Owners of small private pools want the floor clean without pushing a pole and hose. They need a tracked pool cleaning robot: a corded machine that drives over the floor by itself, loosens and gathers leaves, sand and grit, and keeps them until it is lifted out.

The buyer is a brand that sells online. Each robot travels alone in a carton and is started without help. Returns come from leaks, from filters that are awkward to empty, and from worn parts that the owner can't change. Neither emptying the filter nor renewing whatever scrubs the floor may need tools.

It works in chlorinated or salted water of 15 to 35 °C and dries in full sun. It runs from the brand's poolside box, which gives 30 V DC over two wires and holds the start button and timer. The cable is 14 m long and must float. People will lift the robot out full of water, or haul it up by the cable.

The maker is a plastics moulder with hand assembly. Its moulds may have slides, but no unscrewing or collapsing cores. Fitters use screwdrivers and small presses.

| Target or limit | Value |
|---|---|
| Yearly volume | 40,000 |
| Size, length × width × height | at most 420 × 330 × 340 mm |
| Dry mass without cable | at most 6.5 kg |
| Floor covered in 90 minutes | 8 × 4 m |
| Water filtered | at least 10 m³/h |
| Debris held | at least 2.5 litres, 1 kg wet |
| Smallest grain held | 0.15 mm |
| Slope climbed with full filter, wet or dry | 20° |
| Depth and sealing | 4 m, IP68 |
| Pull on handle, or on cable | 120 N |
| Supply | 30 V, 100 W |
| 12 mm finger in the outlet | can't touch moving parts |
| Drop in its carton | 0.8 m |

## Design

## What the pool asks

The floor is 32 m². A 174 mm brush at 0.19 m/s covers it once in 32 / (0.174 × 0.19) = 970 s, or 16 minutes. Ninety minutes therefore allow more than five passes' worth of wandering, so I try it without a map.

Under water the robot should weigh little but stay down. I aim for 8 N. On a 20° slope that needs 2.7 N of pull and a friction of 0.36. Dry, with 1 kg of debris, the same slope needs 6.5 × 9.81 × sin 20° = 22 N. The dry case sizes the drive.

## Three choices that set the layout

| Choice | Taken | Rejected | Why it loses |
|---|---|---|---|
| Travel | one gear motor for both tracks | one motor per track | a second gear motor adds up to 555 g, a second bridge on the board and a third shaft seal, which is one more way for water into the block |
| Pump | upright, with its jet turned 45° to the rear | lying, with a level jet | a level jet adds no weight on the tracks; at 45° it presses down as hard as it pushes ahead |
| Filter | basket lifted out of the top | door in the belly | the owner would have to turn over a wet machine of up to 120 N |

The basket stands behind the brush, and a sealed block with both motors stands behind the basket.

## Steering with one motor

The motor's 160 rpm passes through 20:24 and 14:56 teeth, so the rear wheels turn at 33 rpm. The right pinion is fixed to the cross shaft. The left one is driven by a sprung dog with six saw teeth.

Ahead, both tracks run. Astern, a wrap spring locks the left rear wheel to the chassis, the dog ratchets, and the right track swings the robot round. Holding 0.5 N m puts 0.5 / 0.00795 = 63 N into the 0.8 mm wire, or 125 MPa.

The spring's middle coil crosses from a fixed boss to the turning hub, and a wide gap there would swallow the wire. The left boss therefore ends 0.1 mm from the wheel bush, and a knurl fixes the axle in it.

At 11 m³/h the jet gives about 3.06 kg/s × 1.03 m/s = 3.2 N, with over 2 N of it ahead. That is about what one track can pull, so the pump stops while the robot backs.

| Axis | Needs | Has |
|---|---|---|
| Travel, at the motor | 22 N × 54.6 mm / 4.8 = 0.25 N m; 0.33 with losses; 0.21 more for the brush, with the same share of losses | 0.6 N m rated, limited to 0.75 |
| Pinion tooth, astern | 0.9 N m / 10.5 mm = 86 N, about 26 MPa at the root | acetal, 8 mm wide |
| Brush | 0.3 N m, estimated | 84 rpm, geared from the left front wheel |
| Impeller | 3.06 l/s × 5 kPa = 15 W in the water | 0.17 N m at 2,800 rpm, 50 W |

Under water the tracks slip long before the motor strains, so current can't reveal a wall. An accelerometer on the board does.

## From floor to jet

Water enters a 130 × 25 mm slot at 0.94 m/s, lifts a rubber flap and leaves the basket through more than 500 cm² of 0.1 mm mesh. The flap keeps debris in when the pump stops.

The pump draws from the whole hull, so every seam of the hull matters. The shells meet on a tongue, and foam closes the room round the flow guide. The impeller has three blades of 44 mm pitch and 1 mm of tip clearance. Ten fixed vanes straighten the flow. A stub under each gap between them stops a 12 mm finger about 5 mm above the blades.

Folding the bail hooks the lid to the shell. Raising it frees the lid, and the same bail then lifts lid and basket together.

## Keeping 30 V dry

The block closes on a 3 mm O-ring squeezed by 23 %, under twelve screws. Depth presses this joint shut. Twin-lip seals guard the two shafts. Each motor hangs on shoulder screws that seat on metal, and an O-ring round each shoulder is squeezed radially, so these rings don't rely on preload in plastic.

## Weight, floats and brush

Two foam floats sit high and the gear motor lies low, which helps to keep the robot upright. The brush roller must flood: its hollow of some 0.37 litres would otherwise lift 3.6 N of the 8 N. Slots in both ends let the air out.

The brush wears, so its skin is ten soft staves that snap into the core by hand. The floor bends each blade by 0.5 mm.

## Pieces and how they are made

At 40,000 a year, moulds pay for nearly everything.

| Pieces | Material | Process and what it asks |
|---|---|---|
| Chassis, rear cover, basket, its cover, drain walls, guide, brush core | PP | moulded; draft, and slides for side holes |
| Shells, cowl, lid, bail, side plates | ASA, for the sun | moulded; 2.5 mm main walls on shells, cowl and lid |
| Block tub and cover | PP-GF30 | moulded; one slide each |
| Wheels and gears | acetal | moulded; larger gears cored out |
| Dog; impeller | PA6; PA6-GF30 | moulded; blades that part without slides |
| Tracks | EPDM | cured as loops on a toothed core |
| Flaps, suction lip | EPDM | die cut; flat |
| Brush staves | TPE | moulded; undercuts strip out |
| Mesh; guide gasket | fabric; foam | die cut |
| Floats | foam | moulded |
| Shafts | stainless 316 | turned; flats milled on two, a knurl on the rear axle |
| Dog spring; backstop spring | stainless 304; spring steel 301 | coiled |
| Board | FR4 | etched, assembled and coated |

Motors, seals, plain bushes, pins, screws, socket and cable are bought.

## Cable and leads

The floating cable's moulded anchor sits in a fork of the rear cover. A 120 N pull bears on about 150 mm², or 0.8 MPa. A slack tail runs on to an M12 plug, so no pull reaches the block. With 2 × 1 mm² over 14 m, 2.9 A loses about 1.4 V. The board's three plugs are all unlike, so no lead works on another's header.

## Building and opening it

1. Fit motors, seals and board, close the block, then add impeller and guide.
2. Screw the block into the chassis. Add shafts, brush and gears.
3. Fit wheels, stretch the tracks over them, and screw on the side plates.
4. Add drain walls, rear cover, cable anchor and lower shell. Plug in the cable.
5. Screw on the upper shell with its floats and cowl. Drop in the basket and fold the bail.

A track comes off after two side-plate screws. With the lid out, the upper shell comes off after four.

## Does it answer the brief?

| Target | Verdict |
|---|---|
| 40,000 a year | not shown: nearly all is moulded, cut, turned or bought, but mould cavities (for 400,000 staves, say) and assembly time must be worked out, and the maker asked about hot tools for staking flaps and welding mesh |
| Size | met: about 373 × 297 × 303 mm, of 420 × 330 × 340 mm allowed |
| Mass | met: 5.5 kg, of 6.5 kg allowed |
| 8 × 4 m in 90 minutes | to be tested; one perfect pass takes 16 minutes |
| 10 m³/h | to be tested; 11 expected |
| 2.5 litres, 1 kg | met on volume: about 3 litres; the latches with 1 kg to be tested |
| 0.15 mm grains | mesh met, with 0.1 mm openings; rim and inlet joint missed, as the skirt has 0.2 mm of play until pressure closes it, and the basket has 0.12 mm a side round the inlet duct, or 0.24 mm when it sits to one side. Both joints need a soft seal. Still to be worked out are how it is held to the PP and how lightly it must press, as basket and lid weigh only 0.45 × 9.81 = 4.4 N together in air, and next to nothing under water, where PP floats and ASA barely sinks, and mustn't be lifted off their seats; its hold on grains and its drag on the basket have to be tested |
| 20° slope | torque not yet sure: 0.54 of the rated 0.6 N m, with the brush's share still to be measured; grip on slimy tile to be tested |
| 4 m, IP68 | to be tested |
| 120 N on handle or cable | to be tested; the anchor is rated at 300 N |
| 30 V, 100 W | met: 66 + 20 = 86 W in steady running, and under 1 W for the board. At the pump's start, resistance alone would limit its current: a winding of at most (66 − 50) / 2.2² = 3.3 Ω and 0.5 Ω of cable would pass at least 30 / 3.8 = 7.9 A, or 237 W. The supply leaves the pump (100 − 20 − 1) / 30 = 2.6 A, so the board chops its current at 2.5 A: 75 + 20 + 1 = 96 W. Its slower start, on about 0.19 N m, has to be tested |
| Finger | met: stopped about 5 mm above the blades |
| Carton drop | to be tested; at 50 g the pump motor, with its shaft and impeller, pulls about 100 N on each of its screws |
| Filter and brush without tools | met: no screws to undo; the hand force on loops and staves to be tested |
| Chlorine or salt, 15 to 35 °C, sun | not shown: salt water can pit the 304 and 301 springs, which need a grade like 316; seals and plastics have to be aged |
| 14 m cable that floats | length met; at 11 mm across it displaces 95 g a metre, and its supplier must confirm that it weighs less |

Four weak spots stay open. Steering hangs on one wrap spring and its narrow gap, which end float can widen to 0.3 mm; its life must be proved there. The tracks have no tensioner, only 1.7 % of stretch; if that relaxes too far in warm water, they need one. The 8 N under water is a small difference between weight and buoyancy, so the spread of both must be worked out and the floats sized to it. The life of acetal gears in chlorinated water still has to be proved.

The model that follows doesn't yet have the basket's soft seals. They hold up its release: without them fine sand can slip back into the pool.

design.py (build123d, millimetres) builds the pieces and their assembly, and ends with product, the parts list, where each made piece names the folder of its shop programs. Its other words: bodies: what moves as one, the first standing still; joins: how the copies of a body hold; joints: a tree, each at 0 in the pose drawn; after: joints that move first; holds_by: the pair that keeps a setting, or hand, or load; couples: gears, screws, belts and cables; followers: pushed along until they touch; rolls: how it runs on the floor; springs: their two ends; cables: drawn only; order: each copy with the way it comes from, and how far; show: about six seconds of the product at work; comes_out: pulls right out; along: threaded on before the wire is fixed; bends: pressed aside as the other moves; limbs: a latch, tab or flap that bends as part of its piece; carries: the load of its use; yearly: how many are made in a year; spec: the ratings, loads, sizes and flows of such a product; drives: what moves each axis; tools: tool points with their payload. Part 1 of 3:

FILE: design.py
"""Tracked pool cleaning robot: x across, brush toward -y. Heights count from the body's datum, which rides RIDE above the floor."""
import math
from functools import cache

from build123d import *


SIDES = (1, -1)
FAR = 260  # beyond every piece
WALL = 2.5
GAP, SHUT = 0.35, 0.05  # seams between covers: the line that shows, and the faces that close behind it
DRAFT = math.tan(math.radians(1))
FINE_DRAFT = math.tan(math.radians(0.6))

# Thread-forming screws: diameter, length, head diameter, head height, pilot hole
BODY_SCREW = (4.2, 16, 8, 3.4, 3.3)
FOOT_SCREW = (4.2, 13, 8, 3.4, 3.3)
COVER_SCREW = (3.5, 13, 6.6, 2.9, 2.7)
SMALL_SCREW = (2.9, 9.5, 5.5, 2.4, 2.3)

# Running gear: axles as (y, z)
FRONT_AXLE, REAR_AXLE = (-130, 50), (130, 56)
WHEELBASE = math.dist(FRONT_AXLE, REAR_AXLE)
RAKE = math.degrees(math.atan2(REAR_AXLE[1] - FRONT_AXLE[1], REAR_AXLE[0] - FRONT_AXLE[0]))
TRACK_X = (105, 144)
BAND, LUG = 3, 4
RIDE = 2  # the lugs reach so far below the datum
FRONT_TENSION, REAR_TENSION = 0.5, 2.7  # the wheels' ribs stand so far beyond their faces, and stretch the track
FRONT_R, REAR_R = (z + RIDE - BAND - LUG - FRONT_TENSION for _, z in (FRONT_AXLE, REAR_AXLE))
TREADS = 20  # pairs of lugs, which point inward and outward in turn
# A lug is a wedge with a round-ended slot between its two legs; half its plan as along, across, from its nose to the slot's end
LUG_PLAN = [(2.6, 1.5, 1.5), (3.8, 11), (8.2, 16), (7.6, 37.5, 1.2), (3.4, 37.5, 1.2), (4.4, 9)]
LUG_FLANK = [(-1.2, -1.1), (1, -0.7), (2.8, -0.2), (3.6, 0.25), (LUG, 0.9)]  # it slopes, and rounds into the top: height above the band, inset
LUG_SPAN = 13  # round the wheels, each lug stands on a chord of this length
TRACK_TEETH, FRONT_RIBS, REAR_RIBS = 66, 23, 27  # all three have a pitch of 12.7 once the track is stretched
TRACK_TOOTH = (8, 6.4, 3, 33)  # root, tip, height, length
WHEEL_FACE_X = 148
HUB_X = (117.2, 131.2)
HUB_RECESS = 17
AXLE_D, JOURNAL_D = 10, 8
PLAY, SQUEEZE = 0.2, 0.08  # off the shaft in a wet bush, and off the hole for what is pressed in
# The track is drawn as moulded, with the front wheel's ribs on its lower run. The centres of its two ends lie so far behind the front axle
TRACK_ENDS = (2.9, WHEELBASE - 0.7)  # fitted, it is 14 mm longer: 1.7 %, or 15 N
RING_X, EDGE_LUG = (138.5, 140.5), (3.8, 3, 2.5)  # a ring on each wheel runs between the track's teeth and its edge lugs (along, across, height), and guides it both ways
SHOULDER_X, AXLE_END_X = 116, 132.4
END_TAP = (4, 11, 15)  # M4 in each shaft end: size, thread depth, drill depth
PLATE_ENDS = (-108, 102)
PLATE_HOLES = [(-64, 57), (56, 57)]
PLATE_BOSS_X = 112
PLATE_SCALLOP = (-3, 34, 104, 1.2, 38)  # y, z, length, depth, radius across it

# Gears: module and teeth
MODULE, MOTOR_TEETH, CROSS_TEETH, PINION_TEETH, REAR_TEETH = 1.5, 20, 24, 14, 56
BRUSH_MODULE, FRONT_TEETH, IDLER_TEETH, SUN_TEETH = 1.25, 60, 13, 28
GEAR_WIDTH, BACKLASH = 8, 0.25
MOTOR_GEAR_X, WHEEL_GEAR_X = 83, 105.3
FLAT = 1  # depth of the flats that drive the gears
PIN_D, CROSS_PIN_X, BRUSH_PIN_X = 3, 77.5, 92.5
IDLER_SLEEVE = (8, 9, 8.5)  # bore, outside, length
IDLER_SEAT_X, IDLER_COLLAR_R, IDLER_PAD = WHEEL_GEAR_X - 0.2, 6, (20, 1.4)  # pad on the flank: radius, height
CROSS_AXLE = (REAR_AXLE[0] - MODULE * (REAR_TEETH - PINION_TEETH) / 2, REAR_AXLE[1])
MOTOR_BEARING, OUTER_IDLER_BEARING = 194, 30  # degrees from +y, seen from the cross shaft and the front axle

# Freewheel between the cross shaft and the left pinion
DOG_TEETH, DOG_R, DOG_RISE, DOG_L = 6, 8.2, 1.6, 7
DOG_LAND, DOG_RAMP = 4, 52  # the top and the back of each saw tooth, in degrees
DOG_X = WHEEL_GEAR_X + GEAR_WIDTH + DOG_RISE + 0.1
DOG_SPRING = (0.7, 10.5, 4, 16, 10)  # wire, outside, active coils, free and fitted length: 3.3 N
FREEWHEEL_END_X = DOG_X + DOG_L + DOG_SPRING[4]
# Backstop: a left-hand wrap spring, half on the chassis' boss and half on the left rear wheel's hub, wound 0.1 to 0.6 under their size
BACKSTOP, BACKSTOP_X = (0.8, 15.1, 18, 0.9), 108  # wire, bore, coils, pitch; where it begins
# Its middle coil crosses the gap between boss and wheel, so the left boss reaches past the axle's shoulder, and a diamond knurl fixes the axle in it
AXLE_BOSS_X, AXLE_KNURL = (SHOULDER_X + 0.1, SHOULDER_X - 0.1), (104, 114)  # where the left and the right boss end; where the knurl begins and ends

# Shafts, as steps of (diameter, where it ends) from the middle outward
CROSS_END_X, JOURNAL_X, CHAMFER, CENTRE_D = WHEEL_GEAR_X + GEAR_WIDTH - 0.1, 94, 0.5, 4.6
REAR_AXLE_STEPS = [(AXLE_D, SHOULDER_X), (JOURNAL_D - PLAY, AXLE_END_X)]
BRUSH_SHAFT_STEPS = [(AXLE_D, JOURNAL_X + 2), (AXLE_D - PLAY, SHOULDER_X), (JOURNAL_D - PLAY, AXLE_END_X)]
CROSS_SHAFT_STEPS, FREEWHEEL_STEPS = ([(JOURNAL_D, JOURNAL_X), (JOURNAL_D - PLAY, end)] for end in (CROSS_END_X, FREEWHEEL_END_X))  # right and left
CROSS_FLATS = (WHEEL_GEAR_X + GEAR_WIDTH, -WHEEL_GEAR_X)  # where they begin

# Brush
BLADE_BEND = 0.5  # the floor bends each soft blade back so far as it passes, and it scrubs; the blades are drawn straight, as moulded
BRUSH_R = FRONT_AXLE[1] + RIDE + BLADE_BEND
BRUSH_HALF, CORE_R, SKIN_R, BLADE_ROWS = 88, 30, 32.5, 20
BLADE_CUTS = [(4, 5), (7, 8)]  # rows in turn: segments, gap
STAVES = BLADE_ROWS // len(BLADE_CUTS)
BRUSH_KEY = (1.1, 1.9, 3.2)  # the dovetail under each stave: half its neck, half its foot, depth
KEY_LEAD = (0.9, 1.2)  # the stave's dovetail ends in a wedge that finds the groove's mouth: half its tip, length
FLOOD_SLOT = (13, 27, 5)  # they let the air out of the roller and the water in: from radius, to radius, width

# Chassis
CHASSIS_X, FLANK_INSIDE, CHASSIS_WALL, FLOOR_Z = 101, 98.9, 3, 14
CHEEK_R, FLANK_R, TAIL_R, TAIL_SEAM_Z = 44, 51, 48, 51
CROSS_SEAT_X, BRUSH_SEAT_X = 104.25, 103.4  # the freewheel's spring takes up the cross shaft's end float; the brush shaft has 1.8
INLET = (65, -52, -27, 40)  # half width, front, back, top
LIP_Y, LIP_HALF, LIP_T = -18, 85, 2  # suction lip
LIP_GROOVE_Z, LIP_RIDGE_Z = 13, 16.2  # it stands in a groove under a ridge of the floor
LIP_TABS, LIP_TAB = (-72, -36, 0, 36, 72), (6, 0.8, 3)  # its tabs are pulled through that ridge: half width, barb, height of the head
BASKET_RESTS, REST_GAP = [(a + b) / 2 for a, b in zip(LIP_TABS, LIP_TABS[1:])], 1  # the pump draws a dirty basket down by this gap, onto ribs between those tabs
DRAIN_X, DRAIN_Y, DRAIN_HALF, DRAIN_TOP, DRAIN_T = 53.75, 139, 43.95, 100.2, 2.5
DRAIN_PEGS, DRAIN_PEG_Z = (-28, -14, 0, 14, 28), 54
PEG_D, PEG_HEAD = 3.6, (7.2, 4, 1.8)  # the flaps' pegs, staked hot to a head: across its foot and its crown, height
HOOD_SCREWS, SILL_SCREWS = (45, -109), (89.5, 38)
TAIL_SCREWS = (70, 157, 80)
HOOD_RIBS, APRON_SLOTS, TAIL_RIBS = (-40, 0, 40), (-65, -39, -13, 13, 39, 65), (-80, -40, 0, 40, 80)
TAIL_SLOT = (68, 5)
TAIL_COVER_PLAN = [(98.55, 18), (98.6, 145), (97.9, 182)]  # its edge, 0.1 inside the chassis' flank
GUARDS = [(-132, -105, 105, 112), (64, 98, 116, 115)]  # tabs over the stretched tracks: y, y, z, x

# Sealed motor block
BLOCK = (67, 34, 108, 8)  # room at the joint: half width, front, back, corner
BLOCK_WALL, BLOCK_FLOOR_Z, BLOCK_STEP = 3, 26, (89.5, 66)
BLOCK_JOINT_Z, BLOCK_ROOF_Z, TOWER_Z = 80, 97, 210
BLOCK_FLANGE, FLANGE_T, CORD, GROOVE = 15, 4, 3, (4.2, 4, 2.3)  # groove: from the room, width, depth
BLOCK_SCREWS = [(x, y) for x in (-57, -19, 19, 57) for y in (23, 119)] + [(x, y) for x in (-78, 78) for y in (45, 97)]
BLOCK_FEET = [(x, y) for x in (-52, 52) for y in (42, 82)]
TOWER = (45, 28.5, 17)  # room: half width, half depth, corner
PUMP_Y = 77
MOTOR_FACE_X, MOTOR_PCD, SEAL_D, SEAL_W, PILOT_H = 66, 35, 22, 7, 2
MOTOR_WALL, SEAL_SEAT = 4, PILOT_H + SEAL_W + 1
DRIVE_MOTOR, PUMP_MOTOR = (42, 36, 38, 58), (52, 85)  # gearbox and can, diameter and length
GLAND_Z, GLAND_D, GLAND_FLAT = 115, 16, 1
CRADLE_X = -20  # a rib under the tail of the drive motor
BOARD = (116, 56, 1.6)
BOARD_AT = (0, 69, 82)
BOARD_HOLES = [(x, y) for x in (-53, 53) for y in (-23, 23)]
SUPPLY_PLUG, PUMP_PLUG, DRIVE_PLUG = (-44, 19), (-44, 8), (-44, -3)  # first pins, in the board's plan
VH_PITCH, XA_PITCH = 3.96, 2.5  # JST's series VH and XA
PLUG_SPAN = {SUPPLY_PLUG: 2 * VH_PITCH, PUMP_PLUG: VH_PITCH, DRIVE_PLUG: XA_PITCH}  # between a plug's two wires; the supply's middle pin is unused
GUIDE_Z, GUIDE_TOP_Z, GUIDE_R, GUIDE_SCREW_X, VANES, VANE_Z = 231, 263.4, 31, 40.5, 10, 253
GUIDE_WALL, GUIDE_ROOM = 2.2, 1.6  # shell and cowl stay so far clear of the guide, all round and above
FINGER_STOP = (6, 4, 1.5)  # a stub under each gap between the vanes keeps a finger from the impeller: reach, height at its root and at its tip
GUIDE_GASKET = (63.6, 75, 5)  # foam closes that room: bore, outside, thickness
IMPELLER_Z, IMPELLER_H, IMPELLER_R, IMPELLER_BORE, BLADES, BLADE_SWEEP, BLADE_RISE = 233, 15, 30, 6, 3, 90, 11

# Bought parts
END_SCREW = (4, 10, 8, 3.1)  # ISO 7045 pan heads: diameter, length, head diameter, head height
IMPELLER_SCREW = (3, 8, 5.6, 2.4)
MOTOR_SCREW, SHOULDER = (4, 8, 9, 4), (5, 6)  # shoulder screw: thread and head as above; its shoulder seats on the motor, so the plastic carries no preload
SCREW_SEAL, SCREW_GLAND = (5, 1.5), (7.3, 2.6)  # O-ring on that shoulder: bore, cord; the counterbore squeezes it 23 % radially: diameter, depth
END_WASHER, SMALL_WASHER = (4.3, 12, 1), (3.2, 9, 0.8)  # bore, outside, thickness
AXLE_BUSH, BRUSH_BUSH = (JOURNAL_D, 10, 7.5, 15), (AXLE_D, 12, 7, 18)  # bore, outside, length, flange
BRUSH_SPACER = (AXLE_D, 14, 10.5)  # bore, outside, length
DRIVE_SHAFT_L = MOTOR_GEAR_X + GEAR_WIDTH - 0.1 - MOTOR_FACE_X
PUMP_SHAFT_L = IMPELLER_Z + IMPELLER_H - 0.1 - TOWER_Z
POUCH, POUCH_AT = (40, 13, 6), (0, 101)
MOTOR_THREAD, CROSS_PIN_L = 10, 14
SOCKET, LOCKNUT = (20, 4, 15), (19, 3)  # M12 panel socket: flange, its thickness, tail; its nut: across flats, thickness
PLUG_D, PLUG_REACH, PLUG_RING, PLUG_ELBOW = 12, 8.5, (15, 15), (12.5, 21.5, 27)  # angled M12 x 1 cable plug; ring: diameter, where it ends; elbow: diameter, axis, arm
CABLE_D, CABLE_Z, LEAD_D = 11, 113, 5.5  # the floating cable, and its tail from the anchor to the plug
ANCHOR_NECK, ANCHOR_HEAD, ANCHOR_L = 13, (20, 7), 40  # moulded on the cable: its square neck, the head inside the body (width, thickness), its bend sleeve

# Basket
BASKET_Y, BASKET_Z, BASKET_WALL, BASKET_CORNER = -28, (20, 240), 2.2, 10
BASKET_FOOT, BASKET_HEAD = (82, 38), (88, 55)  # half width, half depth
MESH_Z, MESH_T, MESH_LAP = (58, 214), 0.3, 5
RISER_Z, FLAP_T, FLAP_PEGS = 62, 1.5, (-48, -32, -16, 0, 16, 32, 48)
LATCH_Z, LATCH_HALF, BARB_HALF, LIFT = 219, 12, 6, 255
# a loop on the cover hangs outside each side wall, and the load draws it in; its flared foot is lead-in and finger tab: x, z
LATCH_LOOP = [(88.3, BASKET_Z[1]), (88.6, LATCH_Z - 6), (91.3, LATCH_Z - 12), (92.7, LATCH_Z - 11.3), (90.7, LATCH_Z - 5.7), (90.5, BASKET_Z[1])]
BARB_X = 90.8  # the basket's barb reaches 2.3 into that loop
BASKET_MOUTH = (BASKET_HEAD[0], BASKET_Y - BASKET_HEAD[1], BASKET_Y + BASKET_HEAD[1], BASKET_CORNER)
# The cover's skirt stands round the basket's rim, and the pressure across a dirty mesh seals the rim against it
SKIRT_H, SKIRT_PLAY, SKIRT_LEAD, LOOP_SLIT = 10, 0.2, 1, 2
BASKET_FLANGE_Z = BASKET_Z[1] - SKIRT_H - 0.5  # the basket's flange stays clear under that skirt
LID_SCREWS = [(x, y) for x in (-55, 55) for y in (-62, 8)]

# Upper body, across y: y, side seam x z, shoulder x z, ridge x z, valley x z, deck z
UPPER_ROWS = [
    (-180, 95, 184, 94, 229, 77, 233, 62, 226, 228),
    (-140, 113, 190, 111, 244, 80, 249, 66, 241, 242),
    (-100, 124, 197, 118, 254, 83, 260, 68, 251, 253),
    (-60, 130, 204, 121, 262, 84, 269, 68, 259, 261),
    (-20, 133, 210, 122, 268, 83, 275, 67, 265, 267),
    (20, 132, 217, 120, 271, 81, 278, 66, 269, 270),
    (60, 127, 223, 116, 272, 78, 279, 64, 270, 271),
    (100, 119, 230, 109, 272, 73, 278, 61, 269, 270),
    (140, 106, 235, 98, 268, 67, 273, 58, 265, 267),
    (180, 88, 238, 82, 261, 60, 265, 54, 258, 260),
]
# Its ends, across z: z, nose y at the middle, cheek and flank, tail y at the panel, pillar and flank
END_ROWS = [
    (90, -175, -172, -161, 158, 167, 143),
    (130, -174, -171, -152, 157, 166, 142),
    (170, -173, -170, -141, 156, 165, 141),
    (210, -170, -166, -130, 154, 163, 139),
    (250, -160, -156, -119, 151, 157, 134),
    (290, -140, -136, -103, 137, 140, 120),
]
CHEEK_X, FLANK_X, PANEL_X, PILLAR_X, BROW_R = 66, 145, 58, 65, 5
# Lower body, across y: y, side seam x z, crease x z, keel x z
LOWER_ROWS = [
    (-180, 100, 184, 97, 101, 90, 92),
    (-160, 107, 187, 105, 116, 96, 108),
    (-140, 114, 190, 112, 131, 100, 120),
    (-120, 120, 193, 117, 140, 101, 127),
    (-100, 124, 197, 121, 142, 101, 127),
    (-80, 127, 200, 123, 136, 101, 119),
    (-60, 130, 204, 124, 126, 101, 111),
    (-40, 132, 207, 125, 121, 101, 109),
    (-20, 133, 210, 126, 123, 101, 110),
    (0, 133, 213, 126, 127, 101, 113),
    (20, 132, 217, 125, 131, 100, 117),
    (40, 130, 220, 123, 135, 99, 121),
    (60, 127, 223, 120, 139, 97, 125),
    (80, 123, 226, 116, 144, 94, 129),
    (100, 119, 230, 112, 149, 90, 134),
    (120, 113, 233, 107, 155, 85, 139),
    (140, 106, 235, 101, 161, 79, 145),
    (160, 97, 237, 93, 168, 72, 152),
    (180, 88, 238, 84, 177, 64, 160),
]
# The long scallop in each flank: y, z, x of the flank there, depth
SCALLOP = [(-90, 168, 123.6, -0.6), (-50, 173, 128.7, 1.1), (-10, 179, 130.8, 1.5), (30, 185, 128.9, 1.1), (70, 191, 123.2, -0.6)]
SCALLOP_R = 20
# Seams and edges in side view, as (y, z) or (y, z, blend)
SIDE_SEAM = [(-143, 190, 3), (-40, 203), (60, 225), (149, 235, 0), (FAR, 228, 0)]
LEG_FOOT = (-157, 119)
SEAT_Z, LID_END = 265, 86
LID_SEAM = [(-FAR, 232, 0), (-135, 237, 3), (-75, 253), (-20, 264), (50, SEAT_Z, 0), (150, SEAT_Z, 0)]
SILL_Z, HOOD_Z = 104, 121
SILL = [(-170, 97, 0), (-147, 116), (-122, HOOD_Z, 0), (-102, HOOD_Z, 0), (-88, 120), (-72, 105), (-48, SILL_Z, 0)]
NOSE_Y, APRON_Z, TAIL_Y = -166, 91, 119
APRON = [(NOSE_Y + 3.4, 102), (NOSE_Y, 100), (NOSE_Y - 5, APRON_Z + 1), (NOSE_Y - 2.8, APRON_Z - 0.2)]
CABLE_NOTCH = [(47, SILL_Z - 1), (40, SILL_Z + 6), (15, SILL_Z + 6), (13, CABLE_Z + ANCHOR_NECK / 2)]
FORK_Y = (TAIL_Y - WALL, TAIL_Y + 1)  # the rear cover's upstand, which fills that notch and holds the cable
TAIL_DIMPLES = (-22, 22)
LAP, LAP_Y = (1.1, 2.5), -136  # the lower shell's tongue: how far inside the skin, height; where it begins
LID_VENT = (82, 90, 1.5)  # from x, to x, depth
ARCH = [(75, 103), (54, 168)]  # opening under the carrying handle: foot and head, x z
ARCH_BACK, ARCH_LIP = -124, 3.2
BAR_Z = 196
GRIP_HOLE = [(44, -152), (36, -128)]
TROUGH, TROUGH_BACK = [(52, 215), (74, 235)], -93  # where the lid dips between the shoulders, x z
HATCH = (95, -89, 32, 14)  # basket opening: half width, front, back, corner
POSTS = [(92, -108, HOOD_Z, 190), (83, 62, SILL_Z, 200)]  # screw posts between the shells: x, y, foot, head
FLOAT = (66, 100, 40, 104, 204, 256)
LID_NOTCH = [(18, 35), (39, 41, 10), (54, 100, 0)]
COWL_PLAN = [(15, 41), (34, 46, 9), (47, 88), (32, 126, 7), (13, 128)]
COWL_T = 3.5
# The cowl's dome, across z: z, y of its nose, corner x y and blend, x that swells its cheek, flare into the flange
DOME_ROWS = [
    (268, 50, 26.5, 54.5, 6, 40.5, 2.2),
    (271, 52, 26, 56.5, 6, 40, 0.3),
    (275, 54.5, 26, 59.5, 7, 38.5, 0),
    (281, 59, 25.5, 65, 8, 36.5, 0),
    (287, 65, 25, 72, 9.5, 34.5, 0),
    (293, 73, 24, 81, 11, 32.5, 0),
    (299, 82.5, 23.5, 92.5, 12, 30, 0),
    (304, 93, 23, 104, 12, 28, 0),
]
DOME_ROOT, DOME_BACK = (265, 47, 27, 52, 6, 42, 0), (27, 128)  # its inside runs down to this row, and its cheeks toward this x y
MOUTH = [(80, 307, 0), (112, 271, 5), (122, 267.5, 0)]  # its rim in side view, which leans forward and sweeps out at the foot
THROAT = [(42, 30, 0), (35, 90), (27, PUMP_Y + GUIDE_R, 7)]  # plan of the way through the flange
MOUTH_SILL = (28, 7)  # half width, and the blend of its corners
COWL_POCKET = [(27, 108.5), (31, 104.5), (32, 106), (30.5, 116), (27, 116)]  # the flange is cored out under each foot of the rim
COWL_CLIP_X, COWL_CLIP_Z, COWL_CLIPS, CLIP_HALF = 33.5, SEAT_Z - 14, (PUMP_Y - 24, PUMP_Y + 24), 3
BADGE = [(7, -7), (15, -4, 5), (20, 25, 5), (9, 28)]
BAIL_PIVOT, KNUCKLE_R = (-21, 267.2), 4.3
BAIL_X = (99, 109)
BAIL_PLAN = [(66, -112, 2), (78, -125, 3), (106, -112, 6), (110, -70), (BAIL_X[1], -15, 0), (BAIL_X[0], -15, 0), (98, -50), (89, -79, 5), (67, -81, 2), (30, -86)]
BAIL_BED = 2.4  # floor of its recess above the lid's seam
BAIL_RISE = 3.5  # it stands this proud at its nose
HOOK_X = (105, 108.5)
HOOK = [(-8, 2.5), (-8, -13.5), (1.5, -13.5), (2.5, -10.8), (1.5, -10.2), (-4.5, -10.2), (-4.5, -4.8), (-1.8, -3.5), (-1.8, 2.5)]  # from the pivot
BULKHEAD_Y = -76  # a wall across each hollow arm keeps the pump from drawing water along it
BAIL_PIN = (95, 12)  # x, length
CATCH_ENDS = [(-68, 252.8), (-58, 254.7)]  # the spring finger that keeps the bail folded: y, and z of the lid's seat there
CATCH_X, CATCH_Z, CATCH_BARB, CATCH_SLIT = (106.5, 107.9), (246.5, 263.4), 0.8, 1.2


# ---------------------------------------------------------------- outlines and plain solids

def both(half):
    """The right half of an outline, and its mirror image."""
    return [*half, *[(-p[0], *p[1:]) for p in reversed(half) if p[0]]]


def inset(points, by):
    """An outline moved inward, with mitred corners."""
    flat = [Vector(*p[:2]) for p in points]
    hand = math.copysign(1, sum(a.cross(b).Z for a, b in zip(flat, flat[1:] + flat[:1])))
    moved = []
    for k, p in enumerate(points):
        a, b = (Vector(0, 0, hand).cross(d.normalized()) for d in (flat[k] - flat[k - 1], flat[(k + 1) % len(flat)] - flat[k]))
        q = flat[k] + (a + b) * (by / (1 + a.dot(b)))
        moved.append((q.X, q.Y, *p[2:]))
    return moved


def raised(line, by):
    return [(p[0], p[1] + by, *p[2:]) for p in line]


def sharp(points):
    return [(*p, 0)[:3] for p in points]


def polar(r, degrees, centre=(0, 0)):
    return centre[0] + r * math.cos(math.radians(degrees)), centre[1] + r * math.sin(math.radians(degrees))


def bearing(a, b):
    return math.degrees(math.atan2(b[1] - a[1], b[0] - a[0]))


def outline(points, plane=Plane.XY):
    """A closed wire. Among corners (u, v, blend), eased over that length, a point (u, v) pulls the run between two of them into a curve."""
    if all(len(p) == 2 for p in points):
        points = sharp(points)
    at = [plane.from_local_coords(p[:2]) for p in points]
    count, corners, edges = len(at), [k for k, p in enumerate(points) if len(p) == 3], []

    def eased(k, way):
        return at[k] + (at[(k + way) % count] - at[k]).normalized() * points[k][2]

    for k, j in zip(corners, corners[1:] + corners[:1]):
        pulls = [at[i % count] for i in range(k + 1, j if j > k else j + count)]
        edges.append(Edge.make_bezier(eased(k, 1), *pulls, eased(j, -1)) if pulls else Edge.make_line(eased(k, 1), eased(j, -1)))
        if points[j][2]:
            edges.append(Edge.make_bezier(eased(j, -1), at[j], eased(j, 1)))
    return Wire(edges)


def at_x(x):
    return Plane.YZ.offset(x)


def at_y(y):
    return Plane.XZ.offset(-y)


def at_z(z):
    return Plane.XY.offset(z)


def spot(x, y):
    return Plane((x, y, 0))


def axle(y, z, side=1):
    """A plane at the middle of the robot whose normal points out along an axle."""
    return Plane((0, y, z), x_dir=(0, 1, 0), z_dir=(side, 0, 0))


def across(points, x0=-FAR, x1=FAR):
    """A side view (y, z) extruded along x."""
    return Solid.extrude(Face(outline(points, at_x(x0))), (x1 - x0, 0, 0))


def along(points, y0, y1):
    """A front view (x, z) extruded along y."""
    return Solid.extrude(Face(outline(points, at_y(y0))), (0, y1 - y0, 0))


def upright(points, z0, z1, draft=0.0):
    """A plan (x, y) extruded from z0 to z1; with draft it narrows on the way."""
    if not draft:
        return Solid.extrude(Face(outline(points, at_z(z0))), (0, 0, z1 - z0))
    return Solid.make_loft([outline(points, at_z(z0)), outline(inset(points, draft * abs(z1 - z0)), at_z(z1))], True)


def block(x0, x1, y0, y1, z0, z1):
    (x0, x1), (y0, y1), (z0, z1) = sorted((x0, x1)), sorted((y0, y1)), sorted((z0, z1))
    return Solid.make_box(x1 - x0, y1 - y0, z1 - z0, Plane((x0, y0, z0)))


def rib(x0, x1, y0, y1, z0, z1):
    """A drafted block that narrows from z0 to z1."""
    return upright([(x0, y0), (x1, y0), (x1, y1), (x0, y1)], z0, z1, DRAFT)


def frame(half, y0, y1, corner, z, grow=0.0):
    """A level rectangle with round corners, centred across the robot."""
    with BuildSketch(Plane((0, (y0 + y1) / 2, z))) as plan:
        RectangleRounded(2 * (half + grow), y1 - y0 + 2 * grow, corner + grow)
    return plan.sketch.face().outer_wire()


def tub(size, z0, z1, grow=0.0, draft=DRAFT):
    """A round-cornered box (half width, front, back, corner) that narrows from z0 to z1."""
    return Solid.make_loft([frame(*size, z0, grow), frame(*size, z1, grow - draft * abs(z1 - z0))], True)


def turned(profile, plane=Plane.XY):
    """A half section (r, z) revolved about the plane's normal."""
    return Solid.revolve(Face(outline(profile, Plane.XZ)), 360, Axis.Z).moved(plane.location)


def peg(r, z0, z1, plane=Plane.XY, draft=0.0):
    """A round pin or hole from z0 to z1; with draft it narrows on the way."""
    return turned([(0, z0), (r, z0), (r - draft * abs(z1 - z0), z1), (0, z1)], plane)


def bore(d, z0, z1, plane=Plane.XY, lead=0.4, draft=0.0):
    """A hole from z0 to z1 with a lead-in at z0; with draft it has its size halfway."""
    way, lean = math.copysign(lead, z1 - z0), draft * abs(z1 - z0) / 2
    return turned([(0, z0 - way), (d / 2 + lean + 2 * lead, z0 - way), (d / 2 + lean, z0 + way), (d / 2 - lean, z1), (0, z1)], plane)


def pilot(screw_size, z0, z1, plane):
    """The cored hole in which a screw forms its thread."""
    return bore(screw_size[4], z0, z1, plane, 0.3, FINE_DRAFT)


def seat(d, z0, z1, long=7):
    """A moulded bore with a lead-in at z0: straight for so long, and relieved with draft from there to z1."""
    way = math.copysign(1, z1 - z0)
    return bore(d, z0, z1) + peg(d / 2 + 0.02, z0 + way * long, z1 + way * 0.1, draft=-FINE_DRAFT)


def flap_peg(plane, staked):
    """A peg that stands through a flap. Staked, its head nips the rubber; as moulded, it is as much longer as that head takes."""
    foot, crown, high = PEG_HEAD
    neck = FLAP_T - 0.15
    head = turned([(0, neck), (foot / 2, neck), (foot / 2, neck + 0.6), (crown / 2, neck + high), (0, neck + high)], plane)
    if staked:
        return peg(PEG_D / 2, -1, neck + 0.5, plane, FINE_DRAFT) + head
    return peg(PEG_D / 2, -1, neck + head.volume / (math.pi * (PEG_D / 2 - 0.06) ** 2), plane, FINE_DRAFT)


def pair(shape):
    return [shape, shape.mirror(Plane.YZ)]


def post(x, y, foot, head, depth=0.0):
    """A screw post, hollow from below; depth 0 is its outside."""
    neck = head - 17
    wide, narrow = 7 + DRAFT * (neck - foot) * 0.7 - depth, 7 - depth
    if depth:
        return turned([(0, foot - 5), (wide, foot - 5), (narrow, neck - depth), (0, neck - depth)], spot(x, y))
    return turned(sharp([(0, foot), (wide, foot), (narrow, neck, 1), (4.4, neck, 0.8), (4.2, head), (0, head)]), spot(x, y))


# ---------------------------------------------------------------- the blue body; depth is measured in from its outside

def upper_section(row, depth=0.0, rise=0.0):
    y, seam_x, seam_z, edge_x, edge_z, ridge_x, ridge_z, valley_x, valley_z, deck_z = row
    half = [(seam_x + 1.8, 80, 0), (seam_x + 0.4, seam_z - 14, 0), (seam_x - 0.2, seam_z + 22), (edge_x, edge_z, 5),
            ((edge_x + ridge_x) / 2, (edge_z + ridge_z) / 2 + 2.5), (ridge_x, ridge_z, 2), (valley_x, valley_z, 2), (0, 2 * deck_z - valley_z)]
    return outline(raised(inset(both(half), depth), rise), at_y(y))


@cache
def skin(depth):
    """The body above the side seam, with its front legs: shell and lid are cut from it."""
    plans = []
    for z, nose, cheek, flank, panel, pillar, tail in END_ROWS:
        half = [(0, 2 * nose - cheek), (CHEEK_X, cheek, 18), (FLANK_X, flank + (flank - cheek) / 7, 0), (FLANK_X, tail - 3, 0),
                (PILLAR_X, pillar, 2), (PANEL_X, panel - 1, 2), (0, panel + 3)]
        plans.append(outline(inset(both(half), depth), at_z(z)))
    flanks, ends = Solid.make_loft([upper_section(row, depth) for row in UPPER_ROWS]), Solid.make_loft(plans)
    body = (flanks & ends).solid()
    brow = [e for e in body.edges() if (e @ 0.5).Y < 0 and (e @ 0.5).Z > SILL_Z and all(s.shell().distance_to(e @ 0.5) < 0.01 for s in (flanks, ends))]
    body = body.fillet(BROW_R - depth, brow)
    facets = [outline(both([(x + 1.2 * depth, 180), (x + 1.2 * depth + 55, 290)]), at_y(y)) for y, x in ((-190, 59), (-95, 21))]
    steps = [(-184, BAR_Z + 2, 0), (-126, BAR_Z - 5, 1), (-124, 227, 2), (-110, 242, 2), (-108, 286, 0), (-184, 286, 0)]
    scoop = Solid.make_loft(facets, True) & across(inset(steps, -depth))
    return (body - scoop).solid()


def above_seat(lift):
    return across([*raised(LID_SEAM, lift), (150, 320, 0), (-FAR, 320, 0)])


@cache
def lid_space(lift):
    """All that lies above the lid's seat, which is raised by lift."""
    (x0, z0), (x1, z1) = TROUGH
    trough = both([(x0, z0), (x1 + 5, z1 + 5 * (z1 - z0) / (x1 - x0)), (x1 + 6, 262)])
    ramp = across([(-FAR, 200), (TROUGH_BACK - 3 - lift, 200), (TROUGH_BACK - lift, 270), (-FAR, 270)])
    return (above_seat(lift) + (along(inset(trough, lift), 1 - FAR, 0) & ramp)).solid()


def arch_outline():
    (x0, z0), (x1, z1) = ARCH
    return both([(x0 + (x0 - x1) * 0.4, z0 - (z1 - z0) * 0.4, 0), (x1, z1, 3)])


def above_side_seam(lift):
    return across(inset([(-FAR, LEG_FOOT[1] - 25, 0), (*LEG_FOOT, 2), *SIDE_SEAM, (FAR, 340, 0), (-FAR, 340, 0)], lift))


@cache
def upper_space(lift):
    """All that lies on the upper shell's side of its seam with the lower shell, moved into it by lift."""
    handle = block(-CHEEK_X, CHEEK_X, -160, ARCH_BACK + 8, ARCH[1][1] + ARCH_LIP + lift, 230)
    return ((above_side_seam(lift) - along(inset(arch_outline(), -ARCH_LIP - lift), -FAR - 5, ARCH_BACK)) + handle).solid()


def seam_band(low, high, front):
    """A strip along the side seam and round the tail, from so far above it to so far above it."""
    return ((above_side_seam(low) - above_side_seam(high)) & block(-150, 150, front, 180, 100, 260)) - block(-101, 101, -FAR, 120, 0, 300)


def lap(inside, play):
    """The room of the tongue that closes that seam, so that the pump draws no water there."""
    return seam_band(-0.5 - play, LAP[1] + play, LAP_Y - play) & skin(inside)


def grip_hole(depth):
    return upright(inset(both([(*p, 3) for p in GRIP_HOLE]), -depth), BAR_Z + 2, ARCH[1][1] - 6, DRAFT)


def lid_notch(grow):
    return inset(both(LID_NOTCH), -grow)


def behind_lid(by):
    return across([(LID_END + by, 250), (LID_END + by + 2, 330), (FAR, 330), (FAR, 250)])


def well(x, y, head, depth=0.0):
    """The sunk seat of a screw that draws the upper shell onto a post."""
    return peg(5.2 + depth, head + WALL - depth, SEAT_Z + 3, spot(x, y), -DRAFT)


@cache
def upper_form(depth):
    """The upper shell as a solid, with the seats of lid and cowl, the hand hole and the screw wells."""
    lid_seat = lid_space(-depth) - behind_lid(depth)
    cowl_seat = upright(inset(both(COWL_PLAN), -GAP - depth), SEAT_Z - depth, 300, -DRAFT)
    wells = [well(s * x, y, head, depth) for x, y, _, head in POSTS for s in SIDES]
    return (skin(depth) - lid_seat - cowl_seat - grip_hole(depth) - wells).solid()


def catch_slots(beside):
    """The way of the bail's spring fingers through lid and shell."""
    (y0, _), (y1, _) = CATCH_ENDS
    return pair(block(CATCH_X[0] - 1.6, CATCH_X[1] + beside, y0 - 6, y1 + 1, CATCH_Z[0], CATCH_Z[1] - 5))


def make_upper_shell():
    with BuildPart() as shell:
        add(upper_form(0))
        add(upper_form(WALL), mode=Mode.SUBTRACT)
        add(upper_space(SHUT), mode=Mode.INTERSECT)
        add(seam_band(-1, GAP, -FAR) - skin(LAP[0] + 2 * SHUT), mode=Mode.SUBTRACT)
        add(lid_space(SHUT - GAP) - behind_lid(GAP) - skin(LAP[0]), mode=Mode.SUBTRACT)
        add(lap(LAP[0], SHUT), mode=Mode.SUBTRACT)
        add([(well(s * x, y, head, WALL) - well(s * x, y, head)) & block(-FAR, FAR, -FAR, FAR, 0, 235) for x, y, _, head in POSTS for s in SIDES])
        add(tub(HATCH, 235, 280, draft=0), mode=Mode.SUBTRACT)
        for y in COWL_CLIPS:
            add(pair(rib(COWL_CLIP_X + 0.25, COWL_CLIP_X + 2.4, y - CLIP_HALF - 0.5, y + CLIP_HALF + 0.5, SEAT_Z - 1, COWL_CLIP_Z)))
        with BuildSketch(at_z(SEAT_Z - WALL - 1)):
            with Locations((0, PUMP_Y)):
                Circle(GUIDE_R + GUIDE_WALL + GUIDE_ROOM)
            with Locations(*[(s * (COWL_CLIP_X - 1.3), y) for s in SIDES for y in COWL_CLIPS]):
                Rectangle(3, 2 * CLIP_HALF + 0.6)
        extrude(amount=WALL + 2, mode=Mode.SUBTRACT)
        y, z = BAIL_PIVOT
        add(pair(block(HOOK_X[0] - 0.8, HOOK_X[1] + 0.8, y - 17, y - 2.5, z - 15, z)), mode=Mode.SUBTRACT)
        add(catch_slots(0.2), mode=Mode.SUBTRACT)
        add([peg(3.1, head - 1, head + WALL + 1, spot(s * x, y)) for x, y, _, head in POSTS for s in SIDES], mode=Mode.SUBTRACT)
    return shell.part


@cache
def lower_form(depth):
    """The body below the side seam, standing on the chassis."""
    sections = []
    for y, seam_x, seam_z, crease_x, crease_z, keel_x, keel_z in LOWER_ROWS:
        belly = seam_x - 0.8 - depth * (seam_x - crease_x) / 12  # the wall swells behind the scallop
        half = [(keel_x - 2, 70, 0), (keel_x, keel_z, 1.5), (crease_x, crease_z, 4), (belly, (seam_z + crease_z) / 2), (seam_x + 0.3, seam_z + 20, 0)]
        sections.append(outline(inset(both(half), depth), at_y(y)))
    plan = both([(0, -176), (CHEEK_X, -171, 18), (FLANK_X, -149, 0), (FLANK_X, 134, 0), (PILLAR_X, 160.5, 2), (PANEL_X, 152, 2), (0, 156)])
    ends = upright(inset(plan, depth), 265, 80, FINE_DRAFT)
    side = [(-200, 160, 0), *SILL, (126, SILL_Z, 2), (131, 146, 3), (175, 177, 0), (175, 280, 0), (-200, 280, 0)]
    toe = across(inset([(-179, 145), (-155, 80), (FAR, 80), (FAR, 290), (-179, 290)], depth))
    tunnel = along(inset(arch_outline(), -1.4 * depth), -FAR, 0) & across([(-FAR, 60), (ARCH_BACK + 2 + depth, 60), (ARCH_BACK - 0.5 + depth, 200), (-FAR, 200)])
    bay = upright(inset(both([(PANEL_X - 2, TAIL_Y, 2), (PANEL_X - 2, 200, 2)]), -depth), 90, 175 + depth, DRAFT)
    return ((Solid.make_loft(sections) & ends & across(inset(side, depth)) & toe) - tunnel - bay).solid()


def make_lower_shell():
    scallop = Solid.make_loft([Wire.make_circle(SCALLOP_R, Plane((x - deep + SCALLOP_R, y, z - 1), x_dir=(1, 0, 0), z_dir=(0, 1, 0))) for y, z, x, deep in SCALLOP])
    opening = sharp(both([(88, -84, 6), (88, 24, 3), (73, 30, 3), (73, TAIL_Y - 4, 3)]))
    posts = [(s * x, y, foot, head) for x, y, foot, head in POSTS for s in SIDES]
    with BuildPart() as shell:
        add(lower_form(0))
        add(lower_form(WALL), mode=Mode.SUBTRACT)
        add(upper_space(0), mode=Mode.SUBTRACT)
        add(lap(LAP[0] + 2 * SHUT, 0) - lower_form(WALL))
        add(pair(scallop), mode=Mode.SUBTRACT)
        add([grip_hole(0), upright(opening, 95, 128)], mode=Mode.SUBTRACT)
        add(along(both(CABLE_NOTCH), TAIL_Y - 6, TAIL_Y + 3), mode=Mode.SUBTRACT)
        add([peg(6, 0, 3, Plane((x, TAIL_Y - 0.6, SILL_Z + 4), z_dir=(0, 1, -DRAFT))) for x in TAIL_DIMPLES], mode=Mode.SUBTRACT)
        add([post(x, y, foot + 1, head) for x, y, foot, head in posts])
        add([peg(3, head - 1, head + 1.5, spot(x, y), 5 * DRAFT) for x, y, _, head in posts])
        add([post(x, y, foot + 1, head, 2.2) for x, y, foot, head in posts], mode=Mode.SUBTRACT)
        add([pilot(BODY_SCREW, head + 1.5, head - 15.5, spot(x, y)) for x, y, _, head in posts], mode=Mode.SUBTRACT)
        add([peg(2.3, z - 1, z + WALL + 1, spot(s * x, y)) for (x, y), z in ((HOOD_SCREWS, HOOD_Z), (SILL_SCREWS, SILL_Z)) for s in SIDES], mode=Mode.SUBTRACT)
    return shell.part


def bail_plan(grow, back=0.0):
    return inset(both([(x, y + back * (y < -100), *blend) for x, y, *blend in BAIL_PLAN]), -grow)


@cache
def lid_form(depth):
    """The lid as a solid, with the recess for the bail and the finger pocket under it."""
    recess = upright(bail_plan(0.3 + depth), 236, 290, -FINE_DRAFT) & above_seat(BAIL_BED - depth)
    pocket = across(inset([(-140, 225, 0), (-104, 228, 4), (-97, 270, 0), (-140, 270, 0)], -depth)) & along(inset(both([(38, 220), (43, 265)]), -depth), -150, -80)
    return (skin(depth) - pocket - recess).solid()


def make_lid():
    y, z = BAIL_PIVOT
    collar = [upright(lid_notch(2.9), SEAT_Z + 3.7, z, draft) for z, draft in ((280, 5 * DRAFT), (SEAT_Z - 1, DRAFT))]
    vent = rib(*LID_VENT[:2], LID_END - LID_VENT[2], LID_END + 5, 282, 270)
    with BuildPart() as lid:
        add(lid_form(0))
        add(lid_form(WALL), mode=Mode.SUBTRACT)
        add([half & across([(20, 260), (LID_END + 2, 260), (LID_END + 2, 271.4), (20, 276)]) for half in collar])
        add(lid_space(SHUT), mode=Mode.INTERSECT)
        add([upright(lid_notch(0), 255, 290, -DRAFT), behind_lid(-GAP), *pair(vent)], mode=Mode.SUBTRACT)
        add(upright(both(BADGE), 266, 275, 3 * DRAFT) & across([(-10, 266.6), (32, 269), (32, 271.6), (-10, 268.8)]))
        add([peg(3.5, BASKET_Z[1] + WALL, 275, spot(*at), -FINE_DRAFT) & skin(WALL / 2) for at in LID_SCREWS])
        add([pilot(COVER_SCREW, BASKET_Z[1] + WALL, SEAT_Z, spot(*at)) & skin(WALL - 0.3) for at in LID_SCREWS], mode=Mode.SUBTRACT)
        add(pair(block(HOOK_X[0] - 0.6, HOOK_X[1] + 0.6, y - 17, y + 4, z - 12, z)), mode=Mode.SUBTRACT)
        add(catch_slots(CATCH_BARB + 0.1), mode=Mode.SUBTRACT)
        notch = [(y - 1.8, z - 12), (y + 1.8, z - 12), (y + 1.65, z + 1.65, 1), (y - 1.65, z + 1.65, 1)]
        add(pair(across(sharp(notch), BAIL_PIN[0] - 2, BAIL_X[0] - 0.3)), mode=Mode.SUBTRACT)
    return lid.part


@cache
def bail_top(depth):
    return Solid.make_loft([upper_section(row, depth, BAIL_RISE * (row[0] - BAIL_PIVOT[0]) / (BAIL_PLAN[1][1] - BAIL_PIVOT[0])) for row in UPPER_ROWS[:6]])


def catch_back(z):
    """x of the spring finger's inner face, which has draft."""
    return CATCH_X[0] - DRAFT * (z - CATCH_Z[0])


def catch_window(low):
    """It frees the finger from the bail's outer wall."""
    (y0, _), (y1, _) = CATCH_ENDS
    return along([(catch_back(low), low), (FAR, low), (FAR, CATCH_Z[1]), (catch_back(CATCH_Z[1]), CATCH_Z[1])], y0 - CATCH_SLIT, y1 + CATCH_SLIT)

def catch():
    """The finger's barb lies under the upper shell's deck, and lets go on a ramp of 45 degrees."""
    x, tip, top = CATCH_X[1], CATCH_Z[0], CATCH_Z[1] + 5
    sections = []
    for y, seat_z in CATCH_ENDS:
        ramp = seat_z - WALL - 0.1
        barb = [(x + CATCH_BARB, ramp - CATCH_BARB - 0.4), (x + CATCH_BARB, ramp - CATCH_BARB), (x, ramp)]
        sections.append(outline([(catch_back(top), top), (catch_back(tip), tip), (x - 0.5, tip), *barb, (x, top)], at_y(y)))
    return Solid.make_loft(sections, True)


def make_bail():
    y, z = BAIL_PIVOT
    hollow = upright(bail_plan(-1.8, 2.6), 236, 290, FINE_DRAFT) & bail_top(2.2) & across([(-FAR, 230), (y - 4, 230), (y - 5, 290), (-FAR, 290)])
    bulkheads = pair(rib(85, 120, BULKHEAD_Y - 0.9, BULKHEAD_Y + 0.9, 268, 248))
    with BuildPart() as bail:
        # the nose leans back at its foot, to swing clear of the recess
        add(Solid.make_loft([outline(bail_plan(-0.3, 3.8), at_z(236)), outline(bail_plan(0), at_z(254)), outline(bail_plan(-0.4), at_z(290))], True) & bail_top(0))
        add(above_seat(BAIL_BED + 0.1), mode=Mode.INTERSECT)
        add(block(-FAR, FAR, y, FAR, 200, 320), mode=Mode.SUBTRACT)
        add(hollow - bulkheads, mode=Mode.SUBTRACT)
        add(along(both([(42, 240), (35, 249.5)]), -116, -105), mode=Mode.SUBTRACT)
        add(pair(peg(KNUCKLE_R, BAIL_X[0] + 0.5, BAIL_X[1] - 0.7, axle(y, z))))
        add(pair(across([(y + u, z + v) for u, v in HOOK], HOOK_X[0], HOOK_X[1] - 0.4)))
        add(pair(peg(PIN_D / 2, BAIL_X[0] - 1, BAIL_X[1] + 1, axle(y, z))), mode=Mode.SUBTRACT)
        add(pair(catch_window(CATCH_Z[0])), mode=Mode.SUBTRACT)
        add(pair(catch() & bail_top(0.6)))
    return bail.part


def dome(depth):
    """The cowl's scoop, which turns the jet 45 degrees to the rear, before its mouth is cut."""
    sections = []
    for z, nose, x, y, blend, cheek, flare in [DOME_ROOT, *DOME_ROWS[2:]] if depth else DOME_ROWS:
        half = [(0, 2 * nose - y), (x, y, blend + (flare - depth) / 2), (cheek, (y + DOME_BACK[1]) / 2), (*DOME_BACK, 0)]
        sections.append(outline(inset(both(half), 0.9 * depth - flare), at_z(z - depth / 2)))
    return Solid.make_loft(sections)


def behind_mouth():
    return across([*MOUTH, (FAR, MOUTH[-1][1], 0), (FAR, MOUTH[0][1], 0)])


def throat(grow):
    return upright(inset(both(THROAT), -grow), SEAT_Z - 2, 320, DRAFT)


def make_cowl():
    x, z = COWL_CLIP_X, COWL_CLIP_Z
    top, (half, blend) = SEAT_Z + COWL_T, MOUTH_SILL
    sill = along(both([(half, top, blend), (half + 2, 300, 0)]), PUMP_Y, FAR)
    clip = [(x - 1.6, SEAT_Z + 1), (x - 1.25, z - 3.5), (x - 0.2, z - 3.5), (x + 1.15, z - 0.7), (x + 1.15, z - 0.1), (x, z - 0.1), (x, SEAT_Z + 1)]
    with BuildPart() as cowl:
        add(upright(both(COWL_PLAN), SEAT_Z, top, 5 * DRAFT))
        add(dome(0) - behind_mouth())
        add(dome(WALL) & (throat(0) + sill), mode=Mode.SUBTRACT)
        add(pair(upright(COWL_POCKET, SEAT_Z, top - 1.2, 5 * DRAFT)), mode=Mode.SUBTRACT)
        add([one for y in COWL_CLIPS for one in pair(along(clip, y - CLIP_HALF, y + CLIP_HALF))])
    return cowl.part


def make_float():
    x0, x1, y0, y1, z0, z1 = FLOAT
    x, y, _, head = POSTS[1]
    plan = [(x0 - x, y0 - y, 6), (x1 - x, y0 - y, 6), (x1 - x, y1 - y, 6), (x0 - x, y1 - y, 6)]
    with BuildPart() as foam:
        add(upright(plan, z1, z0, 2 * DRAFT))
        add(well(0, 0, head, WALL - 0.3), mode=Mode.SUBTRACT)
    return foam.part


# ---------------------------------------------------------------- chassis

def tub_side(grow):
    """Side view of the room above the brush hood, the floor and the round tail."""
    y, z = REAR_AXLE
    reach = y + TAIL_R - CHASSIS_WALL
    room = [*raised(SILL[:4], -SHUT), (-74, 112), (-72, 80, 0), (-68.5, FLOOR_Z, 3), (y + 15, FLOOR_Z, 6), (reach - 3, 24), (reach, TAIL_SEAM_Z + 1, 0),
            (reach + 1, 200, 0), (SILL[0][0], 200, 0)]
    return inset(room, -grow)


def inlet(grow, top):
    half, y0, y1, _ = INLET
    return tub((half, y0, y1, 3), FLOOR_Z - 8, top, grow)


def pillar(side, depth):
    """It stands against a flank, hollow from below, and carries a screw of the lower shell."""
    x, y = SILL_SCREWS
    plan = inset([(side * (x - 7.4), y - 7.8, 6), (side * (CHASSIS_X - 0.5), y - 7.8, 0), (side * (CHASSIS_X - 0.5), y + 7.8, 0), (side * (x - 7.4), y + 7.8, 6)], depth)
    return upright([(u, v, max(0, blend - depth)) for u, v, blend in plan], FLOOR_Z - 1 - 2 * depth, SILL_Z - 17 - depth, FINE_DRAFT)


def tail_well(side, depth):
    x, y, head = TAIL_SCREWS
    return peg(6 + depth, 5, head - WALL + depth, spot(side * x, y), DRAFT)


def idler_axles():
    """The idler that runs in the front wheel's ring, and the one between it and the brush's gear."""
    outer_r, inner_r = BRUSH_MODULE * (FRONT_TEETH - IDLER_TEETH) / 2, BRUSH_MODULE * (SUN_TEETH + IDLER_TEETH) / 2
    spread = math.degrees(math.acos((outer_r ** 2 + inner_r ** 2 - (BRUSH_MODULE * IDLER_TEETH) ** 2) / (2 * outer_r * inner_r)))
    return polar(outer_r, OUTER_IDLER_BEARING, FRONT_AXLE), polar(inner_r, OUTER_IDLER_BEARING - spread, FRONT_AXLE)


def over_floor():
    """All that lies above the middle of hood, floor and tail."""
    ahead = across([(NOSE_Y + 1.5, 100), (APRON[2][0] + 0.3, APRON[2][1] - 0.16), (NOSE_Y - 30, APRON[2][1] - 0.16), (NOSE_Y - 30, 190), (NOSE_Y + 1.5, 190)])
    return (across(tub_side(CHASSIS_WALL / 2)) + ahead + block(-FAR, FAR, 170, FAR, TAIL_SEAM_Z - 0.1, 190)).solid()


def between_flanks():
    """The room between the chassis' side walls: the tub, which widens upward, and what lies under it, which widens downward."""
    room = over_floor()
    low, high = FLANK_INSIDE - FINE_DRAFT * (HOOD_Z + 40), FLANK_INSIDE + FINE_DRAFT * (160 - HOOD_Z)
    return [room & along(both([(low, -40), (high, 160)]), -FAR, FAR),
            along(both([(FLANK_INSIDE + 40 * FINE_DRAFT, -40), (FLANK_INSIDE - 160 * FINE_DRAFT, 160)]), -FAR, FAR) - room]


def make_chassis():
    under = FLOOR_Z - CHASSIS_WALL
    top = SILL_Z - SHUT
    hump = GUARDS[1][2] + WALL
    side_view = [(NOSE_Y - 4, FRONT_AXLE[1] + 10, 0), (FRONT_AXLE[0], under, 0), (REAR_AXLE[0], under, 0), (REAR_AXLE[0], top, 0), (122, 106, 0), (104, hump, 3),
                 (66, hump, 3), (53, top, 2), *raised(SILL, -SHUT)[::-1]]
    extent = across([(NOSE_Y, 0), (FAR, 0), (FAR, TAIL_SEAM_Z), (0, TAIL_SEAM_Z), (0, 150), (NOSE_Y, 150)])
    inner = FLANK_INSIDE
    with BuildPart() as chassis:
        add(across(side_view, 95, CHASSIS_X) & block(0, FAR, NOSE_Y, FAR, 0, 150))
        add(across([*APRON[:3], (NOSE_Y + 1, FRONT_AXLE[1] + 22), (NOSE_Y + 5, FRONT_AXLE[1] + 22)], 95, CHASSIS_X))
        add([peg(CHEEK_R, 95, CHASSIS_X, axle(*FRONT_AXLE)), peg(FLANK_R, 95, CHASSIS_X, axle(*REAR_AXLE))])
        for room in (*between_flanks(), block(0, FAR, -FAR, FAR, 0, under)):
            add(room, mode=Mode.SUBTRACT)
        add([peg(9, CHASSIS_X - 1, BRUSH_SEAT_X, axle(*FRONT_AXLE)), peg(7.8, CHASSIS_X - 1, CROSS_SEAT_X, axle(*CROSS_AXLE))])
        add([peg(3.7, CHASSIS_X - 1, PLATE_BOSS_X, axle(*at), DRAFT) for at in PLATE_HOLES])
        for y0, y1, z, x in GUARDS:
            add(upright([(CHASSIS_X - 1, y0 - 3, 0), (x, y0, 3), (x, y1, 3), (CHASSIS_X - 1, y1 + 3, 0)], z, z + WALL - 0.3))
        add([bore(BRUSH_BUSH[1] - SQUEEZE, BRUSH_SEAT_X, 94, axle(*FRONT_AXLE)), bore(AXLE_BUSH[1] - SQUEEZE, CROSS_SEAT_X, 94, axle(*CROSS_AXLE))], mode=Mode.SUBTRACT)
        add([pilot(COVER_SCREW, PLATE_BOSS_X, CHASSIS_X - 1, axle(*at)) for at in PLATE_HOLES], mode=Mode.SUBTRACT)
        mirror(about=Plane.YZ)
        for s, end in zip(SIDES, AXLE_BOSS_X):
            add(peg(8, CHASSIS_X - 1, end, axle(*REAR_AXLE, s), DRAFT))
            add(bore(AXLE_D - SQUEEZE, end, 94, axle(*REAR_AXLE, s)), mode=Mode.SUBTRACT)
        # hood, floor and tail in one sweep
        add((across(tub_side(CHASSIS_WALL), -inner - 0.5, inner + 0.5) - across(tub_side(0))) & extent)
        for x in HOOD_RIBS:
            add((across(tub_side(1), x - 0.8, x + 0.8) - across(tub_side(-0.9))) & block(-FAR, FAR, -158, ARCH_BACK - 3, 0, 150))
        add(across(APRON, -inner - 0.5, inner + 0.5) - [rib(x - 1.7, x + 1.7, -FAR, NOSE_Y + 2.5, APRON_Z - 1, APRON_Z + 7.5) for x in APRON_SLOTS])
        # inlet duct, the groove for the suction lip, the basket's rests, and the pier and guides for the drain walls
        add(inlet(2, INLET[3]) & block(-FAR, FAR, -FAR, FAR, under + 1, 150))
        add(rib(-LIP_HALF - 2, LIP_HALF + 2, LIP_Y - 3, LIP_Y + 3, FLOOR_Z - 0.5, LIP_RIDGE_Z))
        add([rib(x - 1, x + 1, LIP_Y - 2.5, LIP_Y + 2.5, LIP_RIDGE_Z - 0.5, BASKET_Z[0] - REST_GAP) for x in BASKET_RESTS])
        nip = LIP_Y - 0.45 * LIP_T, LIP_Y + 0.45 * LIP_T
        add([block(-LIP_HALF - 0.1, LIP_HALF + 0.1, *nip, under - 1, LIP_GROOVE_Z),
             *[rib(x - LIP_TAB[0] - 0.1, x + LIP_TAB[0] + 0.1, *nip, LIP_GROOVE_Z, LIP_RIDGE_Z + 1) for x in LIP_TABS]], mode=Mode.SUBTRACT)
        pier = DRAIN_X - DRAIN_HALF - 0.1
        add(upright(both([(pier, DRAIN_Y - 1.7), (pier, DRAIN_Y + 1.7)]), FLOOR_Z - 0.5, DRAIN_TOP, FINE_DRAFT))
        for y in (DRAIN_Y - DRAIN_T / 2 - 1.2, DRAIN_Y + DRAIN_T / 2 + 1.2):
            for x0, x1 in ((pier + 2, pier + 7), (inner - 6, inner + 0.5)):
                add(pair(upright([(x0, y - 1.05), (x1, y - 1.05), (x1, y + 1.05), (x0, y + 1.05)], FLOOR_Z, FLOOR_Z + 24, FINE_DRAFT)))
        add([peg(6.6, FLOOR_Z - 0.5, FLOOR_Z + 2.5, spot(*at), 3 * DRAFT) - peg(4.6, FLOOR_Z, FLOOR_Z + 3, spot(*at), -8 * DRAFT) for at in BLOCK_FEET])
        for s in SIDES:
            add([pillar(s, 0), peg(4.3, SILL_Z, SILL_Z - 18, spot(s * SILL_SCREWS[0], SILL_SCREWS[1]), -DRAFT)])
            add(peg(4.4, HOOD_Z - 1, HOOD_Z - 17, spot(s * HOOD_SCREWS[0], HOOD_SCREWS[1]), DRAFT))
            add(tail_well(s, 2.3) & across(tub_side(1.5)))
            add([pillar(s, 2.2), tail_well(s, 0)], mode=Mode.SUBTRACT)
            add([pilot(BODY_SCREW, z, z - 15, spot(s * x, y)) for (x, y), z in ((HOOD_SCREWS, HOOD_Z), (SILL_SCREWS, SILL_Z))], mode=Mode.SUBTRACT)
            add(peg(2.3, 70, 90, spot(s * TAIL_SCREWS[0], TAIL_SCREWS[1])), mode=Mode.SUBTRACT)
        add([inlet(0, INLET[3] + 1), *[peg(2.3, under - 1, FLOOR_Z + 1, spot(*at)) for at in BLOCK_FEET]], mode=Mode.SUBTRACT)
        # the idlers' posts, on collars and a pad that carry a jammed brush
        post_end = IDLER_SEAT_X + IDLER_SLEEVE[2] - 0.2
        pad = peg(IDLER_PAD[0], CHASSIS_X - 1, CHASSIS_X + IDLER_PAD[1], axle(*[(a + b) / 2 for a, b in zip(*idler_axles())]), 10 * DRAFT)
        add(pad - peg(8, 0, FAR, axle(*FRONT_AXLE)))
        for at in idler_axles():
            add([peg(IDLER_COLLAR_R, CHASSIS_X, IDLER_SEAT_X, axle(*at), DRAFT), peg(IDLER_SLEEVE[0] / 2, IDLER_SEAT_X, post_end, axle(*at), FINE_DRAFT)])
            add(pilot(FOOT_SCREW, post_end, CHASSIS_X, axle(*at)), mode=Mode.SUBTRACT)
    return chassis.part


def tail_form(depth):
    """The rear cover as a solid: a round over the rear axle that runs on forward as a deck."""
    y, z = REAR_AXLE
    r = TAIL_R - SHUT - depth
    with BuildSketch(at_x(-CHASSIS_X)) as view:
        with BuildLine():
            crown = CenterArc((y, z), r, 20, 70)
            skirt = JernArc(crown @ 0, -(crown % 0), r + 9, -19.3)
            Polyline(crown @ 1, (0, z + r), (0, 30), ((skirt @ 1).X + 0.4, 30), skirt @ 1)
        make_face()
    return Solid.extrude(view.sketch.face(), (2 * CHASSIS_X, 0, 0))
